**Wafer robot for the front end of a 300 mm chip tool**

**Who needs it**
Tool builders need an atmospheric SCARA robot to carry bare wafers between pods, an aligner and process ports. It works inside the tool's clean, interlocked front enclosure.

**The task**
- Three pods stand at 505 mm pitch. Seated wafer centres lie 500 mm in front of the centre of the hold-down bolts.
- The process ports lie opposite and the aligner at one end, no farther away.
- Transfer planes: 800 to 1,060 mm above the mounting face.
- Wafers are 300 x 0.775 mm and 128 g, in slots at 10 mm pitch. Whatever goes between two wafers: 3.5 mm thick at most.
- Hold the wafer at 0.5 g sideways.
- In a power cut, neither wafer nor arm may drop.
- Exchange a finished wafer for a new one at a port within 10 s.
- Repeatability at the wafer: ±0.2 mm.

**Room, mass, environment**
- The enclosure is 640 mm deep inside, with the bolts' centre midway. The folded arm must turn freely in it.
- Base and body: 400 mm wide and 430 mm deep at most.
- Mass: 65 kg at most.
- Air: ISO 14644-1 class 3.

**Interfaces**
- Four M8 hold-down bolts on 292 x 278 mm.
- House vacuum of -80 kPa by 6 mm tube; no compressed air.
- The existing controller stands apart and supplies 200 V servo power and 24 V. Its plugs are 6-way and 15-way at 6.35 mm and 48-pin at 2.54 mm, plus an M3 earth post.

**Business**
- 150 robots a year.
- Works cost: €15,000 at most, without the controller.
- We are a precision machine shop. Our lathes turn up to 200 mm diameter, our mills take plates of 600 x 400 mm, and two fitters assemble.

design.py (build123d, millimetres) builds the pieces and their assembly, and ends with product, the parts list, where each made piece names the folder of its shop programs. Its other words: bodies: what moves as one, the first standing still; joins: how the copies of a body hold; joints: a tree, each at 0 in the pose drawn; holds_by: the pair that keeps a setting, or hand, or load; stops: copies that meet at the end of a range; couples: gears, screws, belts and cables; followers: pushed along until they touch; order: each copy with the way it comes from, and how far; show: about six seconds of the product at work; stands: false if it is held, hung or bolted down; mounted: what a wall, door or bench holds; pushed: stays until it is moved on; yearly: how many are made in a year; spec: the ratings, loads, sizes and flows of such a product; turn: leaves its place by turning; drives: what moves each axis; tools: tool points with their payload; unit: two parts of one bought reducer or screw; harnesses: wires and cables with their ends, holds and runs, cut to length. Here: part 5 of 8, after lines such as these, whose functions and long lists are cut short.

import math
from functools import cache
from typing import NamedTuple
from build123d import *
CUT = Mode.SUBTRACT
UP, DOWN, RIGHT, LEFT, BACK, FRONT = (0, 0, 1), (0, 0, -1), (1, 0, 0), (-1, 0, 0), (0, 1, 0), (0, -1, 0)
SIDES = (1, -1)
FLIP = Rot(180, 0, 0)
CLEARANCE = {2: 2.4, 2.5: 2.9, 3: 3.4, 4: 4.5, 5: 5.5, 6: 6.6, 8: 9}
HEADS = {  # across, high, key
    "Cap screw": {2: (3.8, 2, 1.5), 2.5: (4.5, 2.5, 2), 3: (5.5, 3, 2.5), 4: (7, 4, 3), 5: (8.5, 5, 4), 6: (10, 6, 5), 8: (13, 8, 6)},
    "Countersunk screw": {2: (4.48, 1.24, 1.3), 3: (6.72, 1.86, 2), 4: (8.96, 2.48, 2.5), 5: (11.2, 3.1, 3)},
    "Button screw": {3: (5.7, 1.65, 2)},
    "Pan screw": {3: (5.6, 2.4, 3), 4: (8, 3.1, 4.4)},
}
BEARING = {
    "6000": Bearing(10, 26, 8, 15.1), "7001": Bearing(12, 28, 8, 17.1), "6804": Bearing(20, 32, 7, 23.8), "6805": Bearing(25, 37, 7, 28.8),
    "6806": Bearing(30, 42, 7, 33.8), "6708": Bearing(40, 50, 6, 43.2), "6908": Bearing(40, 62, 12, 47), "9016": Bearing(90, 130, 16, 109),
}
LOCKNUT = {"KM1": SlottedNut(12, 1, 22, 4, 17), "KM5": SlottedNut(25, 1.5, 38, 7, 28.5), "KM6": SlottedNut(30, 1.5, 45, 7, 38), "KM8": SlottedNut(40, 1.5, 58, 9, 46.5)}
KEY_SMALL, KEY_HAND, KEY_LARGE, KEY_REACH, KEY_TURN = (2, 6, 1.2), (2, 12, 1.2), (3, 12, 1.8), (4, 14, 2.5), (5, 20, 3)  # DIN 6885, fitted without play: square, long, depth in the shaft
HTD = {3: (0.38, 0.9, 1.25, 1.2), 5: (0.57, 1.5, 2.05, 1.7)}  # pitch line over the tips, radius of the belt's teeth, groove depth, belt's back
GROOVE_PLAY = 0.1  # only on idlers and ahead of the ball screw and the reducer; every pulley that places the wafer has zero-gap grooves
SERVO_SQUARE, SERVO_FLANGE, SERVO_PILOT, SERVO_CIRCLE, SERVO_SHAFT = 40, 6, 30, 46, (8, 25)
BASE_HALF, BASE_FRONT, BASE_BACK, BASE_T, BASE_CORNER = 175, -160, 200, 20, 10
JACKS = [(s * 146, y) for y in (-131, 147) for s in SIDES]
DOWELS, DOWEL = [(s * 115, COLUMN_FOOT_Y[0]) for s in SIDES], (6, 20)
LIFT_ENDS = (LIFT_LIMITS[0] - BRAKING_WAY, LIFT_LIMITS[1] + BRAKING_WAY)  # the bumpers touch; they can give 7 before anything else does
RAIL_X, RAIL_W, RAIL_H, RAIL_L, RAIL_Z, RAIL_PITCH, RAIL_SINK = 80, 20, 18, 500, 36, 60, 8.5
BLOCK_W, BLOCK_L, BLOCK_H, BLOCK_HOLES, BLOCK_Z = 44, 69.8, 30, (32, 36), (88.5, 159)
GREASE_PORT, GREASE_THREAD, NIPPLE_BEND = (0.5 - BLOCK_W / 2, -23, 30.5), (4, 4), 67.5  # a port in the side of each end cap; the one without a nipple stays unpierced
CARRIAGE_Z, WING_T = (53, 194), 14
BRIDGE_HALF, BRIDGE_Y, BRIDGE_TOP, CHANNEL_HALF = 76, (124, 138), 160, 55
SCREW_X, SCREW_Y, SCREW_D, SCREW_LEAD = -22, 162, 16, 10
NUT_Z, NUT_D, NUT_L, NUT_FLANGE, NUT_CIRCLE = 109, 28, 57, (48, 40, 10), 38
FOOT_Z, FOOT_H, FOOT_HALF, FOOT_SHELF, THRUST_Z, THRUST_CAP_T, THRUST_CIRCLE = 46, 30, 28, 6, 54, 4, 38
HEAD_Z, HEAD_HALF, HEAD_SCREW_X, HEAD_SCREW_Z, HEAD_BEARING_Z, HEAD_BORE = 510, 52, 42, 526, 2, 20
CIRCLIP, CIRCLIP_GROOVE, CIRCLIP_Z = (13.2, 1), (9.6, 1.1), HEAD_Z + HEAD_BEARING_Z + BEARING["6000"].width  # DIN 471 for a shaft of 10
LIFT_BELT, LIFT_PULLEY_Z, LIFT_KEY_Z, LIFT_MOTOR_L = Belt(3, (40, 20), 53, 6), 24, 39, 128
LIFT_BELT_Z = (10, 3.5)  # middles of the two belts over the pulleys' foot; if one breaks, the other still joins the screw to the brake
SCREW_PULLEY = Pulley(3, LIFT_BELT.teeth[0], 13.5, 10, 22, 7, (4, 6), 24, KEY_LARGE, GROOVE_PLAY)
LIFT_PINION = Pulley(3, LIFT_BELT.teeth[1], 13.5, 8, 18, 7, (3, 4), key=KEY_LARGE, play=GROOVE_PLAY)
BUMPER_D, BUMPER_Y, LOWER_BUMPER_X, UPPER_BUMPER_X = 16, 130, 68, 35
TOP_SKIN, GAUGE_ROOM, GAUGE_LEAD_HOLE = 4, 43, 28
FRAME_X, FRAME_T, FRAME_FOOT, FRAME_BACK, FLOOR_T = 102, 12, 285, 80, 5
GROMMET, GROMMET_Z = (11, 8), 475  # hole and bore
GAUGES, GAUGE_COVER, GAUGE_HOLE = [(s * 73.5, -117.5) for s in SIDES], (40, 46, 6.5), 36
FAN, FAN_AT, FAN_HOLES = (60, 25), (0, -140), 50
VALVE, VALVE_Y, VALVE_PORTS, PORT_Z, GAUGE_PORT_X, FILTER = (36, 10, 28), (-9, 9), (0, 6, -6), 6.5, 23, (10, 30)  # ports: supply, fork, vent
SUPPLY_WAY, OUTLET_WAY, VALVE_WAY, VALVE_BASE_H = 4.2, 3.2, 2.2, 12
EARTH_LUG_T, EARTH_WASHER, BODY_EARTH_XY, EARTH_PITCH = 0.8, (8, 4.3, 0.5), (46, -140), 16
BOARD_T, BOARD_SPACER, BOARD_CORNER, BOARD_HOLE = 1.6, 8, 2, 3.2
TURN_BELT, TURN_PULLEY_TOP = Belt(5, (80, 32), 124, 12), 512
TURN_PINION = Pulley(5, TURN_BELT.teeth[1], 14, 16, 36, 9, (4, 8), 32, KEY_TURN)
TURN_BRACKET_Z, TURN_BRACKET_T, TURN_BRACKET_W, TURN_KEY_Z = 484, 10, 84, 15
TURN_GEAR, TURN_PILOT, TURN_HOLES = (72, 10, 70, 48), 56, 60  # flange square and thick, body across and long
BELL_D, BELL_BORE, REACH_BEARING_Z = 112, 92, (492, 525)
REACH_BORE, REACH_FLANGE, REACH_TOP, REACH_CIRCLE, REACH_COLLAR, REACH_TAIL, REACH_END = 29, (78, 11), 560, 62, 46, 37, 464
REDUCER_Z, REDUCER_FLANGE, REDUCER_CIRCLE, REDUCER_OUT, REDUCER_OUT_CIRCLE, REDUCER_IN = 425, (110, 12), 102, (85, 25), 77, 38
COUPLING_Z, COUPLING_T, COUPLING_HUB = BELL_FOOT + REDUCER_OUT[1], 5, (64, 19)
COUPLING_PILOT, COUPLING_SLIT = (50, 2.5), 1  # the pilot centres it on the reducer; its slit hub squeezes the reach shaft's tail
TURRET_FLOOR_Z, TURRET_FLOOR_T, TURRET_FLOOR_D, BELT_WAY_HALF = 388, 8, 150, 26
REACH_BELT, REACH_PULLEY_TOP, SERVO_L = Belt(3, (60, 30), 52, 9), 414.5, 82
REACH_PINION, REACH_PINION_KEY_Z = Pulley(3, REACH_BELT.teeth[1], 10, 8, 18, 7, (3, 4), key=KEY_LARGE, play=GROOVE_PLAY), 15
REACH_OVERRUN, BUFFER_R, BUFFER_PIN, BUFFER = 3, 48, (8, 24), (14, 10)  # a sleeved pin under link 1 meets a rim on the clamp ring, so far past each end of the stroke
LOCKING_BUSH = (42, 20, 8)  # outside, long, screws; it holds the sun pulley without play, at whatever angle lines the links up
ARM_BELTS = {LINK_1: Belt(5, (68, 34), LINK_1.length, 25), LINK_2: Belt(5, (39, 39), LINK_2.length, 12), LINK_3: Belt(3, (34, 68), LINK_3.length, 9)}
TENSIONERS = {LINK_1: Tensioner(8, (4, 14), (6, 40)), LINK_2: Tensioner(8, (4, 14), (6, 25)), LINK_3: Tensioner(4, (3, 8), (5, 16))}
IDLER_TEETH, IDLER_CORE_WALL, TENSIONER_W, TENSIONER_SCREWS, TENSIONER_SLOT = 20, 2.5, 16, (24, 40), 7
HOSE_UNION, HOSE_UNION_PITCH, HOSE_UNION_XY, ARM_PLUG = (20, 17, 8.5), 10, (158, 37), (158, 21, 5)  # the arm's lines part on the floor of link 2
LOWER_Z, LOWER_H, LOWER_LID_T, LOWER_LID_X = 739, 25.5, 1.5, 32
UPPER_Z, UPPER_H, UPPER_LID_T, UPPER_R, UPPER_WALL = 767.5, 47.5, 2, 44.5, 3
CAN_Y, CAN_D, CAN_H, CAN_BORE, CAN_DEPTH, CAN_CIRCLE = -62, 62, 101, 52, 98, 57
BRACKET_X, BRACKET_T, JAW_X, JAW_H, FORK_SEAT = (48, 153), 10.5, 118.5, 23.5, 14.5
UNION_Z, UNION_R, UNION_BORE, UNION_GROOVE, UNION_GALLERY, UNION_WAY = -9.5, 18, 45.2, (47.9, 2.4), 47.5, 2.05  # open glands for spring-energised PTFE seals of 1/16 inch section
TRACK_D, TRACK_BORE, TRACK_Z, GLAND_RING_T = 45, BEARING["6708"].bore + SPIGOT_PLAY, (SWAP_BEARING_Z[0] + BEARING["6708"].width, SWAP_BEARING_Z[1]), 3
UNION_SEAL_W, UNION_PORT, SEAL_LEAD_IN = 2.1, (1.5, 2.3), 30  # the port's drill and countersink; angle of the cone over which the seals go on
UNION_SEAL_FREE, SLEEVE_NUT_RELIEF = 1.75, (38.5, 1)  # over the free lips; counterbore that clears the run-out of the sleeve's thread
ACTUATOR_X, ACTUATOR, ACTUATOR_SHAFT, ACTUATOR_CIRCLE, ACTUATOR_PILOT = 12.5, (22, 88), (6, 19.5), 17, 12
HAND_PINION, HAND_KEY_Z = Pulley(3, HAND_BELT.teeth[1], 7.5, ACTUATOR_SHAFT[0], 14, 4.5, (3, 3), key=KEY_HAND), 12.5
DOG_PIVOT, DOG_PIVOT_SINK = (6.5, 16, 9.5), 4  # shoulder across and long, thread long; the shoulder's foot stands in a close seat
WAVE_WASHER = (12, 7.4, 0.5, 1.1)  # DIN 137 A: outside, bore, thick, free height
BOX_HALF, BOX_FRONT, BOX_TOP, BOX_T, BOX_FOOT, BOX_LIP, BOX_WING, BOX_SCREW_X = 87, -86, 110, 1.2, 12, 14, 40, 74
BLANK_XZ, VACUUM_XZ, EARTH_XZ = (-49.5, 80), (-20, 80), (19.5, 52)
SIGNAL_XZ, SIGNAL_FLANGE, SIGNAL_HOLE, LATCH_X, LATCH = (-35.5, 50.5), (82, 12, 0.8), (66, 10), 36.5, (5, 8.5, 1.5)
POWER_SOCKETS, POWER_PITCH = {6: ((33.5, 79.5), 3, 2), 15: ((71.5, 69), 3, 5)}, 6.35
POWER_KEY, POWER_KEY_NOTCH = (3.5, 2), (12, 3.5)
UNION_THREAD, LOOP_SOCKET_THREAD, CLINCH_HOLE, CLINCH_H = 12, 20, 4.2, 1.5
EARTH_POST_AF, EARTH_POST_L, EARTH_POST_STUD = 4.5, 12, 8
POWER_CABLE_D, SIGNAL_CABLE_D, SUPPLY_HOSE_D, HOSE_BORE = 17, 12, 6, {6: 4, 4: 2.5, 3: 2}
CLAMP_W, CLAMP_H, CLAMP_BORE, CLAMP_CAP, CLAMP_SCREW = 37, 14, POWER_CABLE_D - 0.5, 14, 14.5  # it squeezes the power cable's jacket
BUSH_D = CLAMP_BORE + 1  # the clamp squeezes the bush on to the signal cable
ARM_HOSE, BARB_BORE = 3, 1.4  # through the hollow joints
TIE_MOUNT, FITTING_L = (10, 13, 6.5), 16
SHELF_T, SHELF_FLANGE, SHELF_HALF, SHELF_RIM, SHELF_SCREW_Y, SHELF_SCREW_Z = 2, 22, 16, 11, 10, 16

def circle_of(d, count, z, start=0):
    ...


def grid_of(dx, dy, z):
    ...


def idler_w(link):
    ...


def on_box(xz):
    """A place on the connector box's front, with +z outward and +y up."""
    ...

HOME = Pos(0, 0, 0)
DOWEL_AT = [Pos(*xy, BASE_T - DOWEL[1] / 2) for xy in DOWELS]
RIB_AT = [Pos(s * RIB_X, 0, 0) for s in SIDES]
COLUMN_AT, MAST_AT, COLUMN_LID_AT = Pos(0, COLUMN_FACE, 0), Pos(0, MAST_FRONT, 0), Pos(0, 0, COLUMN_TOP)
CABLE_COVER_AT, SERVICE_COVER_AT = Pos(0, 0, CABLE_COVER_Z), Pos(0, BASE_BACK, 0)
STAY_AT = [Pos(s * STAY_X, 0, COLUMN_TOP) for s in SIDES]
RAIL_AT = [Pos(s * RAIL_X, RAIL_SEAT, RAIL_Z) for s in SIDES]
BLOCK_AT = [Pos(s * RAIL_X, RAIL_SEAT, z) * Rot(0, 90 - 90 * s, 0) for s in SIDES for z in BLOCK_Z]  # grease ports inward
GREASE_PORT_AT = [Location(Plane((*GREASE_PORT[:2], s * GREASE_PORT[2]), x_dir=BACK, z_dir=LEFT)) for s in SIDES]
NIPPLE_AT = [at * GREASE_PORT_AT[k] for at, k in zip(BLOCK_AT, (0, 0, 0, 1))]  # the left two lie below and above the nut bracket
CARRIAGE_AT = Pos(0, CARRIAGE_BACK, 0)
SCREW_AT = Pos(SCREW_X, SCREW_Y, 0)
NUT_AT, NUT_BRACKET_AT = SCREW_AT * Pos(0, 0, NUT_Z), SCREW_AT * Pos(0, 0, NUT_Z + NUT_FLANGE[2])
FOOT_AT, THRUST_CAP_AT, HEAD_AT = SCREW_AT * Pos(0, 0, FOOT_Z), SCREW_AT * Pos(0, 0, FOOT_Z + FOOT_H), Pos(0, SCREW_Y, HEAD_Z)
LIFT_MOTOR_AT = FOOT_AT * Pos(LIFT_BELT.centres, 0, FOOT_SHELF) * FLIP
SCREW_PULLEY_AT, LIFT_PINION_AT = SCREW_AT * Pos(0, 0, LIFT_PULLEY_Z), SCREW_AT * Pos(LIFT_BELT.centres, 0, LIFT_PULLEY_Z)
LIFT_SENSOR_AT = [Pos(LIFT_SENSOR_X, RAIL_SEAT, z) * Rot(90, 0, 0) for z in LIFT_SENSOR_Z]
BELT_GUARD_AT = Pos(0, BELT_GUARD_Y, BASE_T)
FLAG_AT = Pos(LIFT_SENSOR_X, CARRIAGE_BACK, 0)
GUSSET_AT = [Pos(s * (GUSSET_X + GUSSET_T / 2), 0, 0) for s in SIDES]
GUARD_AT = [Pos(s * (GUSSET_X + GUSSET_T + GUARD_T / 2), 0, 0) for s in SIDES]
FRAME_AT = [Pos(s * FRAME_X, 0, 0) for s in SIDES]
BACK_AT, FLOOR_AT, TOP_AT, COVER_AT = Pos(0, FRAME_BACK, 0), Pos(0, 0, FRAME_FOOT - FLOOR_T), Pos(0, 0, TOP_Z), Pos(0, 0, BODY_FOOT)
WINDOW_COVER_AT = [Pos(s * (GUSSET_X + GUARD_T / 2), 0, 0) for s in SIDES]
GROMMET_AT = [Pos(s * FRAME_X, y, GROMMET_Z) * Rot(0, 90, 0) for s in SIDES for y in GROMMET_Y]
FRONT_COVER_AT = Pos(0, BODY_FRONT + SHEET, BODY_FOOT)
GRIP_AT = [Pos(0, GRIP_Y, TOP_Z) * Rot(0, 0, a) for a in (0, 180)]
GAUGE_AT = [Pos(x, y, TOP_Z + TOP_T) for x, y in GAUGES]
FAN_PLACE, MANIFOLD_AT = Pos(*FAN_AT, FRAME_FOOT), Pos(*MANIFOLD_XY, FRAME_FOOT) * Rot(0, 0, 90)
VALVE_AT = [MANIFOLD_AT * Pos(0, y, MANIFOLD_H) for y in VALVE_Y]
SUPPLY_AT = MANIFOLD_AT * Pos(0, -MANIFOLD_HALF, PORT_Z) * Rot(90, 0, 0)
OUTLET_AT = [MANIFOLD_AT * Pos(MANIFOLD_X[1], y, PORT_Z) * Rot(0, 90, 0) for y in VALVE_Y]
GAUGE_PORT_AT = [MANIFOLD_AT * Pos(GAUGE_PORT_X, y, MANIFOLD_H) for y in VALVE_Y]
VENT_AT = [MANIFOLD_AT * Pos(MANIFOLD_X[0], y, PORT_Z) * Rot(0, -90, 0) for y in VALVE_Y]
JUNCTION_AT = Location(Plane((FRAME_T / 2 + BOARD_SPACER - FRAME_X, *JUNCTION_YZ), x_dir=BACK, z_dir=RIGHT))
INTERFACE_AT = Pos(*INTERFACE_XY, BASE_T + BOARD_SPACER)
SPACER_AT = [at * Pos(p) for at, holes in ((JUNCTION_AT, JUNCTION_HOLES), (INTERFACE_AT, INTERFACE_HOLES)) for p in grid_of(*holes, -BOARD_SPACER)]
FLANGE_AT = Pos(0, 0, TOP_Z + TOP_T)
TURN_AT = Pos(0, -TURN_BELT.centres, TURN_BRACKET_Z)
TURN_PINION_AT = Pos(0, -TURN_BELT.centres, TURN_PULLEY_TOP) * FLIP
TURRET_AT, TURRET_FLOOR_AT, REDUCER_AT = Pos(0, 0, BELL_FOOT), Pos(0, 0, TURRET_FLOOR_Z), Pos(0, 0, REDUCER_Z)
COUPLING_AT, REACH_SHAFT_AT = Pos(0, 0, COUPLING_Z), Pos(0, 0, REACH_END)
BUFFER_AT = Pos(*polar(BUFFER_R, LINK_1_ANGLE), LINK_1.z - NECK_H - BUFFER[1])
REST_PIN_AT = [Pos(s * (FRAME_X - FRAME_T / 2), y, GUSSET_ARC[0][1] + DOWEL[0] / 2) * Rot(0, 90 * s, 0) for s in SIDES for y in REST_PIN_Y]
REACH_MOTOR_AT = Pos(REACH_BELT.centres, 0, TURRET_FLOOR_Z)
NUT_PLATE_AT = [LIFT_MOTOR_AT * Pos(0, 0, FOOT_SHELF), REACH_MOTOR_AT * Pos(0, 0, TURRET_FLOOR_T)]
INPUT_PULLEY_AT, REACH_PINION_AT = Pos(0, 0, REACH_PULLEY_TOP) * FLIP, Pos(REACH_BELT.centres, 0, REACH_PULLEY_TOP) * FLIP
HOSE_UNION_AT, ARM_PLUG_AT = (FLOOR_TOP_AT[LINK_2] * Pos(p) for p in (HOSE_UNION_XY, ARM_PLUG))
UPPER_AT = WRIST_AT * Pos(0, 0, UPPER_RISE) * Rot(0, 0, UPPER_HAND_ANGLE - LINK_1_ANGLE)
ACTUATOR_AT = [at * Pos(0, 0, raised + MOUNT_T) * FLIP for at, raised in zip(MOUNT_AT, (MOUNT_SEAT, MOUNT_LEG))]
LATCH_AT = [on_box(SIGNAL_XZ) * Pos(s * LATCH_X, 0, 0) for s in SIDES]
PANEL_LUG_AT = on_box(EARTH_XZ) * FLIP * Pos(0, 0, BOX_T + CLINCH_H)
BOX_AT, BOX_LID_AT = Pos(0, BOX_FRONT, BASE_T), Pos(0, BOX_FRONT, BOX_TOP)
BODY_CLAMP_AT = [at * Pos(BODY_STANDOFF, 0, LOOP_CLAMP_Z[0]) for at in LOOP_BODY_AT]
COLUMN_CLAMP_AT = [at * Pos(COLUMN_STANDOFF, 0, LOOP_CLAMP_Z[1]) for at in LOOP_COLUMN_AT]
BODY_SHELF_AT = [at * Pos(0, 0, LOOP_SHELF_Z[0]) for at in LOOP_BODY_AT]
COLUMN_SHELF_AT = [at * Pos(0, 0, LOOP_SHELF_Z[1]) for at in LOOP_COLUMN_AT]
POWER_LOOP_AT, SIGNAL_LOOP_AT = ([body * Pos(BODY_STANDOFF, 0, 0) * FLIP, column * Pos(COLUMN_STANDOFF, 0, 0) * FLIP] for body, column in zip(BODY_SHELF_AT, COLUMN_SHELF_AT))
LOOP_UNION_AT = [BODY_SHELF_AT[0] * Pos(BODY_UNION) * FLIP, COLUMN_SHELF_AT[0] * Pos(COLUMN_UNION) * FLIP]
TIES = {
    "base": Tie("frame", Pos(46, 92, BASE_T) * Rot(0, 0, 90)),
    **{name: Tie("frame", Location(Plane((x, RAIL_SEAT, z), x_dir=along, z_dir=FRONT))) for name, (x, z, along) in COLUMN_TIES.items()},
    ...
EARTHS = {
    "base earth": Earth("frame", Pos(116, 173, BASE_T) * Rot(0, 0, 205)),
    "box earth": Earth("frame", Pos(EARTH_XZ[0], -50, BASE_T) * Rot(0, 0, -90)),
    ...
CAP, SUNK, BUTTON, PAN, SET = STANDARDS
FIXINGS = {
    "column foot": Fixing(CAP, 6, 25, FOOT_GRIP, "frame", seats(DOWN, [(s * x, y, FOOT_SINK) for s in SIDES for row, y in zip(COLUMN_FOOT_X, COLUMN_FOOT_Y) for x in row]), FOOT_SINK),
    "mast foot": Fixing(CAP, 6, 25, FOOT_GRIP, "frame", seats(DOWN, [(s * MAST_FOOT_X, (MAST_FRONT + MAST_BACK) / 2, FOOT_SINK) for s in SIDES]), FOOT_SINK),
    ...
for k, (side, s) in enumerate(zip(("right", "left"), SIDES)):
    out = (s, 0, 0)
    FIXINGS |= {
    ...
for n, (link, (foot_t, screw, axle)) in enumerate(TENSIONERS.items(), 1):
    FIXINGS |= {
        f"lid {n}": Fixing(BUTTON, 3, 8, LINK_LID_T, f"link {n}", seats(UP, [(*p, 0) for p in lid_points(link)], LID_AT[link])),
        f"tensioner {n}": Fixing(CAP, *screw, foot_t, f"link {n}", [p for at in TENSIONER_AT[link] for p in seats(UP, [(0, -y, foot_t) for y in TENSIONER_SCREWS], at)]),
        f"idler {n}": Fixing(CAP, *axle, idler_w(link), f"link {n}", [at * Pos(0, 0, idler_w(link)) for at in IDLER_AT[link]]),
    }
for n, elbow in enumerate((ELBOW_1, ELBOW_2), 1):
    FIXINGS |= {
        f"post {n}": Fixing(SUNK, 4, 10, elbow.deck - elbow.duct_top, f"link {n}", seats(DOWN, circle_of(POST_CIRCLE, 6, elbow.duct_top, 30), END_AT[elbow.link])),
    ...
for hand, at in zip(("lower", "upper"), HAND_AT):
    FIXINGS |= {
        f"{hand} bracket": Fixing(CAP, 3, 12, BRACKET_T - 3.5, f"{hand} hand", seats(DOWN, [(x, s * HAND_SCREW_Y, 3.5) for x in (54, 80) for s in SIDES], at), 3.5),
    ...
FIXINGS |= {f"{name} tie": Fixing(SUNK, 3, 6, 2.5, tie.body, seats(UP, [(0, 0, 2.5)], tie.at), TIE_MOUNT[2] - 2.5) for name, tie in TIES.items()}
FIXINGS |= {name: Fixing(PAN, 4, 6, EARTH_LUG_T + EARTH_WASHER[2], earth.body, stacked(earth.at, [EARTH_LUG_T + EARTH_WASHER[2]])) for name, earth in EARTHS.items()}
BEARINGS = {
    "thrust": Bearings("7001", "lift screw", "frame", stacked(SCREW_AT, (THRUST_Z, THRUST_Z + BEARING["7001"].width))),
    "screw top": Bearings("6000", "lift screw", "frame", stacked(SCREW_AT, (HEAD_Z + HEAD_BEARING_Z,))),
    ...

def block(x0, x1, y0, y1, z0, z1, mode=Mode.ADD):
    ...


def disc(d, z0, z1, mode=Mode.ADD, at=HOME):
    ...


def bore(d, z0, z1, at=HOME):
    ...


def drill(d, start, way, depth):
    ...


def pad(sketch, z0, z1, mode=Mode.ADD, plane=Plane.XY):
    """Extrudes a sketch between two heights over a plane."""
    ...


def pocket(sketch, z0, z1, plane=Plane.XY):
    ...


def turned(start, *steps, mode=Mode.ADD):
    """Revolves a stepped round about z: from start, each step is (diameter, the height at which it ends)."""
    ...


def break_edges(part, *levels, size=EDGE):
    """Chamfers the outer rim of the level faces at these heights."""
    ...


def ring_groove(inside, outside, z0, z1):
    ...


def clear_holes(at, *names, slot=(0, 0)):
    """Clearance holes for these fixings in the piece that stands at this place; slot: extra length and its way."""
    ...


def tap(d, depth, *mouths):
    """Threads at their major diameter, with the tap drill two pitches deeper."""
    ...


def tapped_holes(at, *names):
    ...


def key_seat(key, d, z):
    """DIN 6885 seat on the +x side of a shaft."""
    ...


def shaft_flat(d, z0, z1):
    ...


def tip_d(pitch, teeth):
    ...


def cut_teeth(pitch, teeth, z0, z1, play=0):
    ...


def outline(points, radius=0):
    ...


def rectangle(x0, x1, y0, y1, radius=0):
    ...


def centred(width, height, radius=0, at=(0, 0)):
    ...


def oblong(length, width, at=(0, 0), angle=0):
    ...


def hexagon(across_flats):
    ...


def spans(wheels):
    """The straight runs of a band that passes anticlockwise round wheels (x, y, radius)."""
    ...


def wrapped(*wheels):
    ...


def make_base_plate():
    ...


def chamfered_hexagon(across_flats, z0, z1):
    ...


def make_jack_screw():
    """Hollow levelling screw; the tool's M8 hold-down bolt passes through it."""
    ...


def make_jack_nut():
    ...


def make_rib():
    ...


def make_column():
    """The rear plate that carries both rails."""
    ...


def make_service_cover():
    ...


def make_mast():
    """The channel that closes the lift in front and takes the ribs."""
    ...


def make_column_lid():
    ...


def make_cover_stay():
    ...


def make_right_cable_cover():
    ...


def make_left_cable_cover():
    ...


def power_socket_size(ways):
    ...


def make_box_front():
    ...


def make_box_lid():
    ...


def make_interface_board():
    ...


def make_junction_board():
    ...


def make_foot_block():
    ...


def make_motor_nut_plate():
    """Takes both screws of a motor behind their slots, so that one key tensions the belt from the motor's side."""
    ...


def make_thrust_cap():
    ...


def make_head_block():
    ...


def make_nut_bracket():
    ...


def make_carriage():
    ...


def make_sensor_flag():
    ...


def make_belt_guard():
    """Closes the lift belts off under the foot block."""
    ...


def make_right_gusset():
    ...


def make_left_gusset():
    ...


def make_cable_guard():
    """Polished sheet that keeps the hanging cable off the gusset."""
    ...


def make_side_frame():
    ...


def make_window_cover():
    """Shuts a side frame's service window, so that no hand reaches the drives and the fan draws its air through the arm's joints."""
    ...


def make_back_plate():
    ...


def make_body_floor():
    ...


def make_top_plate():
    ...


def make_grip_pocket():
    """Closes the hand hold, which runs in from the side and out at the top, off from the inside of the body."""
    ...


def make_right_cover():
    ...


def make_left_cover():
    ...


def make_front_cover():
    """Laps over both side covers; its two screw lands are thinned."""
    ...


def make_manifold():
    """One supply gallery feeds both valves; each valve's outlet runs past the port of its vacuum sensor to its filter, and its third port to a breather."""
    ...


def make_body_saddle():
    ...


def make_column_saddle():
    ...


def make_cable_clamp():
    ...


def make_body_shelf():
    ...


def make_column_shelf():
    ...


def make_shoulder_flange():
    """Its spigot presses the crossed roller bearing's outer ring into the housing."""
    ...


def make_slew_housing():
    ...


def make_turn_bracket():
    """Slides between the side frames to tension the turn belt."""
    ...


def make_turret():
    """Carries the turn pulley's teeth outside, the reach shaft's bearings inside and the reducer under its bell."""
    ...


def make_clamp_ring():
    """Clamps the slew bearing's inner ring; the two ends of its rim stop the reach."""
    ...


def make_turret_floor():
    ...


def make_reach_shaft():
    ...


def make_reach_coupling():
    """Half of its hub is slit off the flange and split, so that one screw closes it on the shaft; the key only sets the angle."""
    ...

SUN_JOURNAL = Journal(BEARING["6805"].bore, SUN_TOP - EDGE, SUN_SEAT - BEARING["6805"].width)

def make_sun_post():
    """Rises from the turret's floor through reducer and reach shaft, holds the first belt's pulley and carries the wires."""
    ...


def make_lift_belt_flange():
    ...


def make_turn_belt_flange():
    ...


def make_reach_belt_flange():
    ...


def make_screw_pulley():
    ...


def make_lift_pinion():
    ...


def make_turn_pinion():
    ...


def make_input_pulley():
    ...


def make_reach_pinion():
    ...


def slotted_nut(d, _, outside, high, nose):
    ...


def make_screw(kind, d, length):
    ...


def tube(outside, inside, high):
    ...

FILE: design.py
@cache
def make_locknut(size):
    return slotted_nut(*LOCKNUT[size])


def make_locking_bush():
    """Its screws draw two slit cones together; the cones stay undrawn."""
    (outside, long, count), (across, high, key) = LOCKING_BUSH, HEADS[CAP][3]
    with BuildPart() as part:
        add(tube(outside, SUN_JOURNAL.d, long))
        for head in circle_of((outside + SUN_JOURNAL.d) / 2, count, long):
            disc(across, 0, high, at=Pos(head))
            pocket(hexagon(key), 1, high, Plane(head))
    return part.part


@cache
def make_key(key):
    """Its origin lies on the shaft's surface."""
    with BuildPart() as part:
        pad(oblong(key[1], key[0], angle=90), -key[2], key[0] - key[2], plane=Plane.YZ)
    return part.part


@cache
def make_pin(d, length):
    with BuildPart() as part:
        disc(d, 0, length)
        break_edges(part, length)
    return part.part


@cache
def make_buffer_sleeve(size, pin):
    """At its free size; it is stretched on to its pin."""
    return tube(size[0], pin[0] - 0.3, size[1])


def make_dog_pivot():
    d, length, thread_length = DOG_PIVOT
    with BuildPart() as part:
        turned(-thread_length, (5, 0), (d - 0.04, length), (10, length + 4.5))
        break_edges(part, -thread_length, length + 4.5)
        pocket(hexagon(3), length + 2, length + 4.5)
    return part.part


def make_wave_washer():
    """At its free height; the pivot's head presses it down on the dog."""
    outside, inside, thick, high = WAVE_WASHER
    half = outside / 2 + 0.1
    with BuildPart() as part:
        with BuildSketch(Plane.XZ):
            with BuildLine():
                for z in (0, thick):
                    ThreePointArc((-half, z), (0, z + high - thick), (half, z))
                for s in SIDES:
                    Line((s * half, 0), (s * half, thick))
            make_face()
        extrude(amount=half, both=True)
        disc(outside, -high, 2 * high, Mode.INTERSECT)
        Hole(inside / 2)
    return part.part


@cache
def make_o_ring(inside, cord):
    with BuildPart() as part:
        Torus((inside + cord) / 2, cord / 2)
    return part.part


@cache
def make_rotary_seal():
    """A PTFE cup whose lips a light spring spreads; the spring stays undrawn, and the lips are drawn at their free size."""
    middle = (TRACK_D + UNION_GROOVE[0]) / 4
    inner, outer, half = middle - UNION_SEAL_FREE / 2, middle + UNION_SEAL_FREE / 2, UNION_SEAL_W / 2
    with BuildPart() as part:
        with BuildSketch(Plane.XZ):
            add(rectangle(inner, outer, -half, half, 0.2))
            add(rectangle(inner + 0.4, outer - 0.4, -half / 2, UNION_SEAL_W, 0.2), mode=CUT)
        revolve(axis=Axis.Z)
    return part.part


@cache
def make_board_spacer():
    return tube(6, BOARD_HOLE, BOARD_SPACER)


@cache
def make_belt(belt, idlers=()):
    """The first pulley is at the origin, the second along +x; the teeth are drawn on the free runs only."""
    _, groove, depth, back = HTD[belt.pitch]
    wheels = [(x, 0, tip_d(belt.pitch, teeth) / 2) for x, teeth in zip((0, belt.centres), belt.teeth)]
    for x, y in idlers:
        wheels.insert(1 if y < 0 else len(wheels), (x, y, tip_d(belt.pitch, IDLER_TEETH) / 2))
    with BuildPart() as part:
        with BuildSketch():
            add(wrapped(*[(x, y, r + back) for x, y, r in wheels]))
            add(wrapped(*wheels), mode=CUT)
            runs = [start + (end - start).normalized() * k * belt.pitch for start, end in spans(wheels) for k in range(1, int((end - start).length / belt.pitch))]
            with Locations(*[p for p in runs if all(math.hypot(p.X - x, p.Y - y) > r + groove + GROOVE_PLAY for x, y, r in wheels)]):
                Circle(groove)
        extrude(amount=belt.width / 2, both=True)
    return part.part


def rail_section(play=0):
    half, top = RAIL_W / 2 + play, RAIL_H + play
    side = [(half, 0), (half, -6), (half - 2.5, -8), (half - 2.5, -10), (half, -12), (half, -top)]
    return outline([(-x, y) for x, y in side] + side[::-1])


@cache
def make_rail():
    with BuildPart() as part:
        pad(rail_section(), 0, RAIL_L)
        clear_holes(RAIL_AT[0], "rail")
    return part.part


def grease_nipple(at, bend=0):
    head = at * Pos(0, 0, 2) * Rot(0, bend, 0)
    pad(hexagon(5.5), 0, 4, plane=Plane(at))
    disc(2.5, 0, 4.3, at=head)
    disc(3.5, 4.3, 6.3, at=head)


@cache
def make_grease_nipple():
    """Bent toward the column's service opening."""
    with BuildPart() as part:
        disc(GREASE_THREAD[0], -GREASE_THREAD[1], 0)
        grease_nipple(HOME, NIPPLE_BEND)
    return part.part


@cache
def make_rail_block():
    with BuildPart() as part:
        block(-BLOCK_W / 2, BLOCK_W / 2, -BLOCK_H, -4, -26, 26)
        block(0.5 - BLOCK_W / 2, BLOCK_W / 2 - 0.5, 0.5 - BLOCK_H, -4, -BLOCK_L / 2, BLOCK_L / 2)  # end caps with wipers
        pocket(rail_section(0.03), -BLOCK_L / 2, BLOCK_L / 2)
        tap(GREASE_THREAD[0], GREASE_THREAD[1] + 1.5, *GREASE_PORT_AT)
        tapped_holes(BLOCK_AT[0], "block")
    return part.part


def make_ball_screw():
    """Ground 16 x 10, with its ends machined by its maker."""
    with BuildPart() as part:
        turned(LIFT_PULLEY_Z, (SCREW_PULLEY.bore, FOOT_Z), (BEARING["7001"].bore, THRUST_Z + 2 * BEARING["7001"].width), (SCREW_D - 1, FOOT_Z + FOOT_H + 8),
               (SCREW_D, HEAD_Z), (14, HEAD_Z + HEAD_BEARING_Z), (BEARING["6000"].bore, HEAD_Z + 13))
        key_seat(SCREW_PULLEY.key, SCREW_PULLEY.bore, LIFT_KEY_Z)
        ring_groove(CIRCLIP_GROOVE[0], SCREW_D, CIRCLIP_Z, CIRCLIP_Z + CIRCLIP_GROOVE[1])
    return part.part


def make_circlip():
    outside, thick = CIRCLIP
    with BuildPart() as part:
        add(tube(outside, CIRCLIP_GROOVE[0], thick))
        block(0, outside, -1, 1, 0, thick, CUT)
    return part.part


def make_ball_nut():
    across, flats, thick = NUT_FLANGE
    with BuildPart() as part:
        turned(0, (across, thick), (NUT_D, NUT_L))
        block(-across, across, -flats / 2, flats / 2, 0, NUT_L, Mode.INTERSECT)
        Hole(SCREW_D / 2 + 0.05)
        grease_nipple(Location(Plane((0, flats / 2, thick / 2), z_dir=BACK)))  # faces the column's service opening
        clear_holes(NUT_AT, "ball nut")
    return part.part


@cache
def make_bumper(high):
    with BuildPart() as part:
        turned(-7, (4, 0), (BUMPER_D, high))
        break_edges(part, high, size=1)
    return part.part


def servo_body(top, length):
    """Square stator and encoder cap, below top."""
    pad(centred(SERVO_SQUARE, SERVO_SQUARE, 2), top - length + 22, top)
    pad(centred(SERVO_SQUARE - 2, SERVO_SQUARE - 2, 8), top - length, top - length + 22)


@cache
def make_servo_case(length):
    with BuildPart() as part:
        servo_body(0, length)
        disc(SERVO_PILOT, 0, 2.5)
        bore(SERVO_SHAFT[0] + 0.1, -20, 2.5)
        for s in SIDES:
            pocket(centred(16, 16, 4, (s * SERVO_SQUARE / 2,) * 2), -length, -SERVO_FLANGE)  # flutes for the screws and their key
        clear_holes(REACH_MOTOR_AT, "reach motor")
    return part.part


def keyed_shaft(pinion, length, key_z):
    with BuildPart() as part:
        disc(pinion.bore, -20, length)
        key_seat(pinion.key, pinion.bore, key_z)
    return part.part


def make_lift_motor_shaft():
    return keyed_shaft(LIFT_PINION, SERVO_SHAFT[1], FOOT_Z + FOOT_SHELF - LIFT_KEY_Z)


def make_reach_motor_shaft():
    return keyed_shaft(REACH_PINION, SERVO_SHAFT[1], REACH_PINION_KEY_Z)


def make_turn_actuator_shaft():
    return keyed_shaft(TURN_PINION, TURN_PULLEY_TOP - TURN_BRACKET_Z, TURN_KEY_Z)


@cache
def make_hand_actuator_shaft():
    return keyed_shaft(HAND_PINION, ACTUATOR_SHAFT[1], HAND_KEY_Z)


def make_turn_actuator_case():
    square, flange, across, length = TURN_GEAR
    with BuildPart() as part:
        pad(centred(square, square, 6), -flange, 0)
        turned(-length, (across, 0), (TURN_PILOT, 3))
        servo_body(-length, SERVO_L)
        bore(TURN_PINION.bore + 0.1, -20, 3)
        clear_holes(TURN_AT, "turn actuator")
    return part.part


@cache
def make_hand_actuator_case():
    with BuildPart() as part:
        turned(-ACTUATOR[1], (ACTUATOR[0] - 1, 14 - ACTUATOR[1]), (ACTUATOR[0], 0), (ACTUATOR_PILOT, 1.5))
        bore(ACTUATOR_SHAFT[0] + 0.1, -20, 1.5)
        tapped_holes(ACTUATOR_AT[0], "swap actuator")
    return part.part


def make_reducer_case():
    with BuildPart() as part:
        turned(-8, (BELL_BORE - 0.1, 0), REDUCER_FLANGE, (BELL_BORE - 0.1, REDUCER_FLANGE[1] + 12))
        turned(-8, (REDUCER_IN + 0.1, REDUCER_FLANGE[1]), (REDUCER_OUT[0] + 0.1, REDUCER_FLANGE[1] + 12), mode=CUT)
        clear_holes(REDUCER_AT, "turret floor")
    return part.part


def make_reducer_output():
    with BuildPart() as part:
        disc(REDUCER_OUT[0], 0.1 - REDUCER_OUT[1], 0)
        Hole(REDUCER_IN / 2 + 0.05)
        bore(COUPLING_PILOT[0], -COUPLING_PILOT[1] - 0.5, 0)
        tapped_holes(COUPLING_AT, "coupling")
    return part.part


def make_reducer_input():
    foot = TURRET_FLOOR_Z + TURRET_FLOOR_T + 1 - REDUCER_Z
    with BuildPart() as part:
        disc(REDUCER_IN, foot, COUPLING_Z - REDUCER_Z - COUPLING_PILOT[1] - 1.5)
        Hole(REACH_BORE / 2)
        shaft_flat(REDUCER_IN, foot, foot + 8)
    return part.part


@cache
def make_idler_core(link):
    d = TENSIONERS[link].axle[0]
    return tube(d + 2 * IDLER_CORE_WALL, d, idler_w(link))


@cache
def make_idler_roller(link):
    wheel, ends = (ARM_BELTS[link].pitch, IDLER_TEETH), (0.5, idler_w(link) - 0.5)
    with BuildPart() as part:
        disc(tip_d(*wheel), *ends)
        Hole(TENSIONERS[link].axle[0] / 2 + IDLER_CORE_WALL + 0.05)
        cut_teeth(*wheel, *ends, GROOVE_PLAY)
    return part.part


@cache
def make_lift_sensor():
    with BuildPart() as part:
        pad(centred(13, 26, 2), 0, 3)
        pad(centred(13, 7), 3, 22)
        pocket(centred(5, 7), 12, 22)
        clear_holes(LIFT_SENSOR_AT[0], "lift sensor")
    return part.part


@cache
def make_vacuum_gauge():
    """Digital vacuum switch in its snap-in panel adapter."""
    wide, long, high = GAUGE_COVER
    with BuildPart() as part:
        pad(centred(wide - 2, long - 4, 2), 0, high - 2)
        pad(centred(GAUGE_HOLE - 0.2, GAUGE_HOLE - 0.2, 3), -9, 0)
        pad(outline([(-GAUGE_HOLE / 2 - 0.5, -TOP_SKIN), (1 - GAUGE_HOLE / 2, -9), (GAUGE_HOLE / 2 - 1, -9), (GAUGE_HOLE / 2 + 0.5, -TOP_SKIN)]), -4, 4, plane=Plane.YZ)
        for s in SIDES:
            block(-6, 6, s * (GAUGE_HOLE / 2 - 2.8), s * (GAUGE_HOLE / 2 - 1.5), -9, 0, CUT)
        pad(centred(30, 30, 1), -25, -9)
        pad(hexagon(12), -33, -25)
        bore(4, -33, -26)
        pocket(centred(24, 19, 1, (0, 5)), high - 2.4, high - 2)  # display
        for x in (-8, 0, 8):
            pad(centred(6, 4, 1, (x, -10)), high - 2, high - 1.5)  # keys
    return part.part


@cache
def make_gauge_cover():
    wide, long, high = GAUGE_COVER
    with BuildPart() as part:
        pad(centred(wide, long - 2, 3), 0.5, high)
        break_edges(part, high)
        for s in SIDES:
            block(s * 6, s * 14, -long / 2 - 0.5, 1.5 - long / 2, 0.5, high - 2)  # hinge knuckles
        pocket(centred(wide - 2.06, long - 4, 2), 0, high - 1)  # grips the bezel
    return part.part


def make_fan():
    with BuildPart() as part:
        pad(centred(FAN[0], FAN[0], 4), 0, FAN[1])
        bore(FAN[0] - 3, 0, FAN[1])
        disc(26, 0, FAN[1] - 2)
        with Locations((0, 0, 1.5)), PolarLocations(21, 4, 45):
            Box(20, 3, 3)
        with Locations((0, 0, 14)), PolarLocations(19, 7):
            Box(15, 1, 18, rotation=(40, 0, 0))
        clear_holes(FAN_PLACE, "fan")
    return part.part


@cache
def make_valve():
    """Drawn latched to grip, with the fork's port open to the supply; latched the other way, it is open to the vent."""
    with BuildPart() as part:
        pad(centred(*VALVE[:2], 1), 0, VALVE_BASE_H)
        pad(centred(18, VALVE[1], 1), VALVE_BASE_H, VALVE[2])
        for x in VALVE_PORTS:
            bore(2, 0, 5, Pos(x, 0))
        drill(2, (-1, 0, 5), RIGHT, 8)
        clear_holes(VALVE_AT[0], "valve")
    return part.part


@cache
def make_barb():
    """M3, for tube 3 x 2."""
    stem = HOSE_BORE[ARM_HOSE]
    with BuildPart() as part:
        turned(-3, (3, 0), (stem, 6), (stem + 0.6, 7), (stem, 8))
        pad(hexagon(4.5), 0, 3)
        Hole(BARB_BORE / 2)
    return part.part


def make_elbow_barb():
    level = UPPER_Z + UNION_Z - LOWER_Z - BRACKET_T
    with BuildPart() as part:
        turned(-3, (3, 0), (6, level + 2.5))
        disc(HOSE_BORE[ARM_HOSE], 0, 8, at=Pos(0, 0, level) * Rot(0, -90, 0))
        bore(1.6, -3, level + 1)
        drill(BARB_BORE, (0, 0, level), LEFT, 8)
    return part.part


@cache
def make_bulkhead_union():
    """Push-in fitting for tube 6 x 4 at both ends; the panel's face is z = 0."""
    with BuildPart() as part:
        turned(-17, (9.5, -14), (UNION_THREAD, 0), (11, 10), (8, 11), (10.5, 13))
        add(chamfered_hexagon(14, 0, 3.5))
        turned(-17, (6, -5), (4, 1), (6, 13), mode=CUT)
    return part.part


def make_hose_union():
    """Two ways side by side, with a push-in for tube 3 x 2 at each end."""
    long, wide, high = HOSE_UNION
    with BuildPart() as part:
        pad(centred(long, wide, 1), 0, high)
        for x, y, z in grid_of(long, HOSE_UNION_PITCH, high / 2):
            drill(ARM_HOSE, (x, y, z), (-x, 0, 0), long / 2 - 1)
            drill(HOSE_BORE[ARM_HOSE], (x, y, z), (-x, 0, 0), long / 2)
        clear_holes(HOSE_UNION_AT, "hose union")
    return part.part


@cache
def make_panel_nut(d, across_flats):
    with BuildPart() as part:
        add(chamfered_hexagon(across_flats, -3.5, 0))
        Hole(d / 2)
    return part.part


@cache
def make_loop_socket(insert_d):
    """M23 receptacle for one hole; the panel's face is z = 0. Power and signal inserts take only their own plugs."""
    with BuildPart() as part:
        turned(-9, (LOOP_SOCKET_THREAD, 0), (26, 3), (23, 16))
        bore(19, 4, 16)
        disc(insert_d, 4, 15.5)
    return part.part


@cache
def make_push_in_fitting(tube_d):
    with BuildPart() as part:
        turned(-4, (5, 0), (tube_d + 3.5, FITTING_L))
        pad(hexagon(tube_d + 4), 0, 6)
        turned(-4, (2.5, 4), (tube_d, FITTING_L), mode=CUT)
    return part.part


@cache
def make_vacuum_filter():
    """In line, from M5 to a push-in for tube 3 x 2; its element stays undrawn."""
    d, length = FILTER
    with BuildPart() as part:
        turned(-4, (5, 0), (7, 4), (d, length - 7), (7.5, length))
        pad(hexagon(8), 0, 4)
        turned(-4, (2.5, 6), (d - 3, length - 14), (HOSE_BORE[ARM_HOSE], length - 12), (ARM_HOSE, length), mode=CUT)
    return part.part


@cache
def make_vent_breather():
    """Its sintered disc stays undrawn."""
    with BuildPart() as part:
        disc(5, -4, 0)
        add(chamfered_hexagon(8, 0, 5))
        turned(-4, (2.5, 2), (6, 5), mode=CUT)
    return part.part


@cache
def make_bush(hole, inside, wall):
    with BuildPart() as part:
        turned(-wall / 2 - 2, (hole + 3, -wall / 2), (hole, wall / 2), (hole + 3, wall / 2 + 2))
        Hole(inside / 2)
    return part.part


@cache
def make_tie_mount():
    """The wires lie on it along x."""
    with BuildPart() as part:
        pad(centred(*TIE_MOUNT[:2], 1.5), 0, TIE_MOUNT[2])
        block(-2.5, 2.5, -TIE_MOUNT[1], TIE_MOUNT[1], 2.5, TIE_MOUNT[2] - 1.5, CUT)
        clear_holes(TIES["base"].at, "base tie")
    return part.part


def make_earth_post():
    with BuildPart() as part:
        pad(hexagon(EARTH_POST_AF), 0, EARTH_POST_L)
        disc(3, -EARTH_POST_STUD, 0)
        tapped_holes(on_box(EARTH_XZ), "panel earth")
    return part.part


def make_clinch_nut():
    with BuildPart() as part:
        turned(-0.9, (CLINCH_HOLE, 0), (6.3, CLINCH_H))
        Hole(1.5)
    return part.part


@cache
def make_earth_washer():
    """DIN 6798 A; it lies between the screw's head and the earth lug."""
    outside, inside, thick = EARTH_WASHER
    with BuildPart() as part:
        with BuildSketch():
            Circle(outside / 2)
            Circle(inside / 2, mode=CUT)
            with PolarLocations(outside / 2, 11):
                Rectangle(2, 0.6, mode=CUT)
        extrude(amount=thick)
    return part.part


def make_blanking_plug():
    with BuildPart() as part:
        turned(-4, (UNION_THREAD - 0.5, -BOX_T - 1), (UNION_THREAD + 0.7, -BOX_T), (UNION_THREAD, 0), (UNION_THREAD + 1.5, 0.8))
        bore(UNION_THREAD - 2, -4, -0.2)
    return part.part


def make_signal_socket():
    """48 pins at 2.54; the studs of its two latch blocks hold its flange on the panel."""
    (wide, high), front = SIGNAL_HOLE, SIGNAL_FLANGE[2]
    with BuildPart() as part:
        pad(centred(*SIGNAL_FLANGE[:2]), 0, front)
        pad(centred(wide - 0.2, high - 0.2, 0.5), -9, 0)
        pocket(centred(wide - 3, high - 2.5, 1), -6, front)
        with Locations((0, 0, -3.5)), GridLocations(2.54, 2.54, 24, 2):
            Box(0.7, 0.7, 5)
        with GridLocations(2 * LATCH_X, 0, 2, 1):
            Hole(CLEARANCE[2.5] / 2)
    return part.part


@cache
def make_latch_block():
    wide, high, thick = LATCH
    with BuildPart() as part:
        pad(centred(wide, high, 0.5), 0, thick)
        disc(2.5, -5, 0)
        bore(2, 0.5, thick)
    return part.part


@cache
def make_hexagon_nut(d, across_flats, high):
    with BuildPart() as part:
        add(chamfered_hexagon(across_flats, 0, high))
        Hole(d / 2)
    return part.part

def make_power_socket(ways):
    """Keyed nylon housing with contacts at 6.35; it snaps into the panel at both sides."""
    (_, columns, rows), (wide, high) = POWER_SOCKETS[ways], power_socket_size(ways)
    with BuildPart() as part:
        pad(centred(wide, high, 1), -17, 9)
        pad(centred(wide + 4, high - 2), 0, 1.5)
        pad(centred(wide + 3, 4), 4, 7)  # ears for the plug's latches
        pad(centred(POWER_KEY[0], 2 * POWER_KEY[1], 0.5, (0, high / 2)), -17, 9)
        pad(outline([(-wide / 2 - 0.6, -BOX_T), (-wide / 2, -6), (wide / 2, -6), (wide / 2 + 0.6, -BOX_T)]), -3, 3, plane=Plane.XZ)
        with Locations((0, 0, 4)), GridLocations(POWER_PITCH, POWER_PITCH, columns, rows):
            Cylinder(2.6, 10, mode=CUT)
    return part.part


def places(table, piece):
    return [seat for item in table.values() if item.piece == piece for seat in item.seats]


def screws_of(kind, d, length):
    return [seat * make_screw(kind, d, length) for seat in places(FIXINGS, f"{kind} M{d:g}x{length:g}")]


def rings_of(size, make):
    return [seat * make(size) for seat in places(BEARINGS, f"Bearing {size}")]


def both_mouths(at, foot, top):
    return [at * Pos(0, 0, foot) * FLIP, at * Pos(0, 0, top)]


def hand_belt_at(x, z):
    return UPPER_AT * Pos(0, 0, z + HAND_PINION.width / 2) * Rot(0, 0, math.degrees(math.atan2(CAN_Y, x)))


if __name__ == "__main__":
    assembly = Compound(children=[
        HOME * make_base_plate(),  # Base plate-1
        *[Pos(xy) * make_jack_screw() for xy in JACKS],  # Jack screw
        *[Pos(*xy, BASE_T) * Rot(0, 0, 25) * make_jack_nut() for xy in JACKS],  # Jack nut
        *[at * make_pin(*DOWEL) for at in (*DOWEL_AT, *REST_PIN_AT)],  # Dowel
        *[at * make_rib() for at in RIB_AT],  # Rib
        COLUMN_AT * make_column(),  # Column-1
        SERVICE_COVER_AT * make_service_cover(),  # Service cover-1
        MAST_AT * make_mast(),  # Mast-1
        COLUMN_LID_AT * make_column_lid(),  # Column lid-1
        *[at * make_cover_stay() for at in STAY_AT],  # Cover stay
        CABLE_COVER_AT * make_right_cable_cover(),  # Right cable cover-1
        CABLE_COVER_AT * make_left_cable_cover(),  # Left cable cover-1
        BOX_AT * make_box_front(),  # Box front-1
        BOX_LID_AT * make_box_lid(),  # Box lid-1
        on_box(BLANK_XZ) * make_blanking_plug(),  # Blanking plug-1
        *[at * make_bulkhead_union() for at in (on_box(VACUUM_XZ), *LOOP_UNION_AT)],  # Vacuum union
        *[at * Pos(0, 0, -t) * make_panel_nut(UNION_THREAD, 14) for at, t in zip((on_box(VACUUM_XZ), *LOOP_UNION_AT), (BOX_T, SHELF_T, SHELF_T))],  # Union nut
        on_box(SIGNAL_XZ) * make_signal_socket(),  # Signal socket-1
        on_box(POWER_SOCKETS[6][0]) * make_power_socket(6),  # Lift power socket-1
        on_box(POWER_SOCKETS[15][0]) * make_power_socket(15),  # Arm power socket-1
        *[at * Pos(0, 0, SIGNAL_FLANGE[2]) * make_latch_block() for at in LATCH_AT],  # Latch block
        *[at * Pos(0, 0, -BOX_T) * Rot(180, 0, 30) * make_hexagon_nut(2.5, 5, 2) for at in LATCH_AT],  # Latch nut
        on_box(EARTH_XZ) * Pos(0, 0, -BOX_T) * FLIP * make_clinch_nut(),  # Earth nut-1
        on_box(EARTH_XZ) * make_earth_post(),  # Earth post-1
        PANEL_LUG_AT * Pos(0, 0, EARTH_LUG_T) * make_hexagon_nut(3, 5.5, 2.4),  # Lug nut-1
        *[earth.at * Pos(0, 0, EARTH_LUG_T) * make_earth_washer() for earth in EARTHS.values()],  # Earth lock washer
        INTERFACE_AT * make_interface_board(),  # Interface board-1
        JUNCTION_AT * make_junction_board(),  # Junction board-1
        *[at * make_board_spacer() for at in SPACER_AT],  # Board spacer
        *[at * make_rail() for at in RAIL_AT],  # Rail
        *[at * make_rail_block() for at in BLOCK_AT],  # Rail block
        *[at * make_grease_nipple() for at in NIPPLE_AT],  # Grease nipple
        FOOT_AT * make_foot_block(),  # Foot block-1
        THRUST_CAP_AT * make_thrust_cap(),  # Thrust cap-1
        HEAD_AT * make_head_block(),  # Head block-1
        SCREW_AT * make_ball_screw(),  # Ball screw-1
        NUT_AT * make_ball_nut(),  # Ball nut-1
        SCREW_AT * Pos(0, 0, CIRCLIP_Z) * make_circlip(),  # Circlip-1
        SCREW_AT * Pos(0, 0, THRUST_Z) * FLIP * make_locknut("KM1"),  # Locknut KM1-1
        SCREW_PULLEY_AT * make_screw_pulley(),  # Screw pulley-1
        SCREW_PULLEY_AT * make_lift_belt_flange(),  # Lift belt flange-1
        BELT_GUARD_AT * make_belt_guard(),  # Belt guard-1
        LIFT_PINION_AT * make_lift_pinion(),  # Lift pinion-1
        *[SCREW_PULLEY_AT * Pos(0, 0, z) * make_belt(LIFT_BELT) for z in LIFT_BELT_Z],  # Lift belt
        LIFT_MOTOR_AT * make_servo_case(LIFT_MOTOR_L),  # Lift motor-1
        LIFT_MOTOR_AT * make_lift_motor_shaft(),  # Lift motor shaft-1
        *[at * make_motor_nut_plate() for at in NUT_PLATE_AT],  # Motor nut plate
        *[Pos(s * LOWER_BUMPER_X, BUMPER_Y, BASE_T) * make_bumper(CARRIAGE_Z[0] + LIFT_ENDS[0] - BASE_T) for s in SIDES],  # Lower bumper
        *[Pos(s * UPPER_BUMPER_X, BUMPER_Y, HEAD_Z) * FLIP * make_bumper(HEAD_Z - BRIDGE_TOP - LIFT_ENDS[1]) for s in SIDES],  # Upper bumper
        *[at * make_lift_sensor() for at in LIFT_SENSOR_AT],  # Lift sensor
        FLAG_AT * make_sensor_flag(),  # Sensor flag-1
        NUT_BRACKET_AT * make_nut_bracket(),  # Nut bracket-1
        CARRIAGE_AT * make_carriage(),  # Carriage-1
        GUSSET_AT[0] * make_right_gusset(),  # Right gusset-1
        GUSSET_AT[1] * make_left_gusset(),  # Left gusset-1
        *[at * make_cable_guard() for at in GUARD_AT],  # Cable guard
        *[at * make_side_frame() for at in FRAME_AT],  # Side frame
        *[at * make_window_cover() for at in WINDOW_COVER_AT],  # Window cover
        BACK_AT * make_back_plate(),  # Back plate-1
        FLOOR_AT * make_body_floor(),  # Body floor-1
        TOP_AT * make_top_plate(),  # Top plate-1
        *[at * make_grip_pocket() for at in GRIP_AT],  # Grip pocket
        COVER_AT * make_right_cover(),  # Right cover-1
        COVER_AT * make_left_cover(),  # Left cover-1
        FRONT_COVER_AT * make_front_cover(),  # Front cover-1
        *[at * make_vacuum_gauge() for at in GAUGE_AT],  # Vacuum sensor
        *[at * make_gauge_cover() for at in GAUGE_AT],  # Sensor cover
        FAN_PLACE * make_fan(),  # Fan-1
        MANIFOLD_AT * make_manifold(),  # Manifold-1
        *[at * make_valve() for at in VALVE_AT],  # Vacuum valve
        SUPPLY_AT * make_push_in_fitting(6),  # Supply fitting-1
        *[at * make_push_in_fitting(4) for at in GAUGE_PORT_AT],  # Outlet fitting
        *[at * make_vacuum_filter() for at in OUTLET_AT],  # Vacuum filter
        *[at * make_vent_breather() for at in VENT_AT],  # Vent breather
        *[at * make_bush(*GROMMET, FRAME_T) for at in GROMMET_AT],  # Grommet
        *[tie.at * make_tie_mount() for tie in TIES.values()],  # Tie mount
        *[at * make_bush(BUSH_D, SIGNAL_CABLE_D, CLAMP_H) for at in (BODY_CLAMP_AT[1], COLUMN_CLAMP_AT[1])],  # Cable bush
        *[at * make_body_saddle() for at in BODY_CLAMP_AT],  # Body saddle
        *[at * make_column_saddle() for at in COLUMN_CLAMP_AT],  # Column saddle
        *[at * make_cable_clamp() for at in BODY_CLAMP_AT + COLUMN_CLAMP_AT],  # Cable clamp
        *[at * make_body_shelf() for at in BODY_SHELF_AT],  # Body shelf
        *[at * make_column_shelf() for at in COLUMN_SHELF_AT],  # Column shelf
        *[at * make_loop_socket(16) for at in POWER_LOOP_AT],  # Power loop socket
        *[at * make_loop_socket(15) for at in SIGNAL_LOOP_AT],  # Loop socket
        *[at * Pos(0, 0, -SHELF_T) * make_panel_nut(LOOP_SOCKET_THREAD, 23) for at in POWER_LOOP_AT + SIGNAL_LOOP_AT],  # Socket nut
        FLANGE_AT * make_shoulder_flange(),  # Shoulder flange-1
        TOP_AT * make_slew_housing(),  # Slew housing-1
        TURN_AT * make_turn_bracket(),  # Turn bracket-1
        TURN_AT * make_turn_actuator_case(),  # Turn actuator-1
        TURN_AT * make_turn_actuator_shaft(),  # Turn actuator shaft-1
        TURN_AT * Pos(TURN_PINION.bore / 2, 0, TURN_KEY_Z) * make_key(KEY_TURN),  # Key 5x20-1
        TURN_PINION_AT * make_turn_pinion(),  # Turn pinion-1
        TURN_PINION_AT * make_turn_belt_flange(),  # Turn belt flange-1
        Pos(0, 0, TURN_PULLEY_TOP - TURN_PINION.width / 2) * Rot(0, 0, -90) * make_belt(TURN_BELT),  # Turn belt-1
        TURRET_AT * make_turret(),  # Turret-1
        TOP_AT * make_clamp_ring(),  # Clamp ring-1
        TURRET_FLOOR_AT * make_turret_floor(),  # Turret floor-1
        TURRET_FLOOR_AT * make_sun_post(),  # Sun post-1
        REDUCER_AT * make_reducer_case(),  # Reducer case-1
        COUPLING_AT * make_reducer_output(),  # Reducer output-1
        REDUCER_AT * make_reducer_input(),  # Reducer input-1
        INPUT_PULLEY_AT * make_input_pulley(),  # Input pulley-1
        INPUT_PULLEY_AT * make_reach_belt_flange(),  # Reach belt flange-1
        REACH_PINION_AT * make_reach_pinion(),  # Reach pinion-1
        Pos(0, 0, REACH_PULLEY_TOP - REACH_PINION.width / 2) * make_belt(REACH_BELT),  # Reach belt-1
        REACH_MOTOR_AT * make_servo_case(SERVO_L),  # Reach motor-1
        REACH_MOTOR_AT * make_reach_motor_shaft(),  # Reach motor shaft-1
        COUPLING_AT * make_reach_coupling(),  # Reach coupling-1
        REACH_SHAFT_AT * make_reach_shaft(),  # Reach shaft-1
        BUFFER_AT * Pos(0, 0, -1) * make_pin(*BUFFER_PIN),  # Buffer pin-1
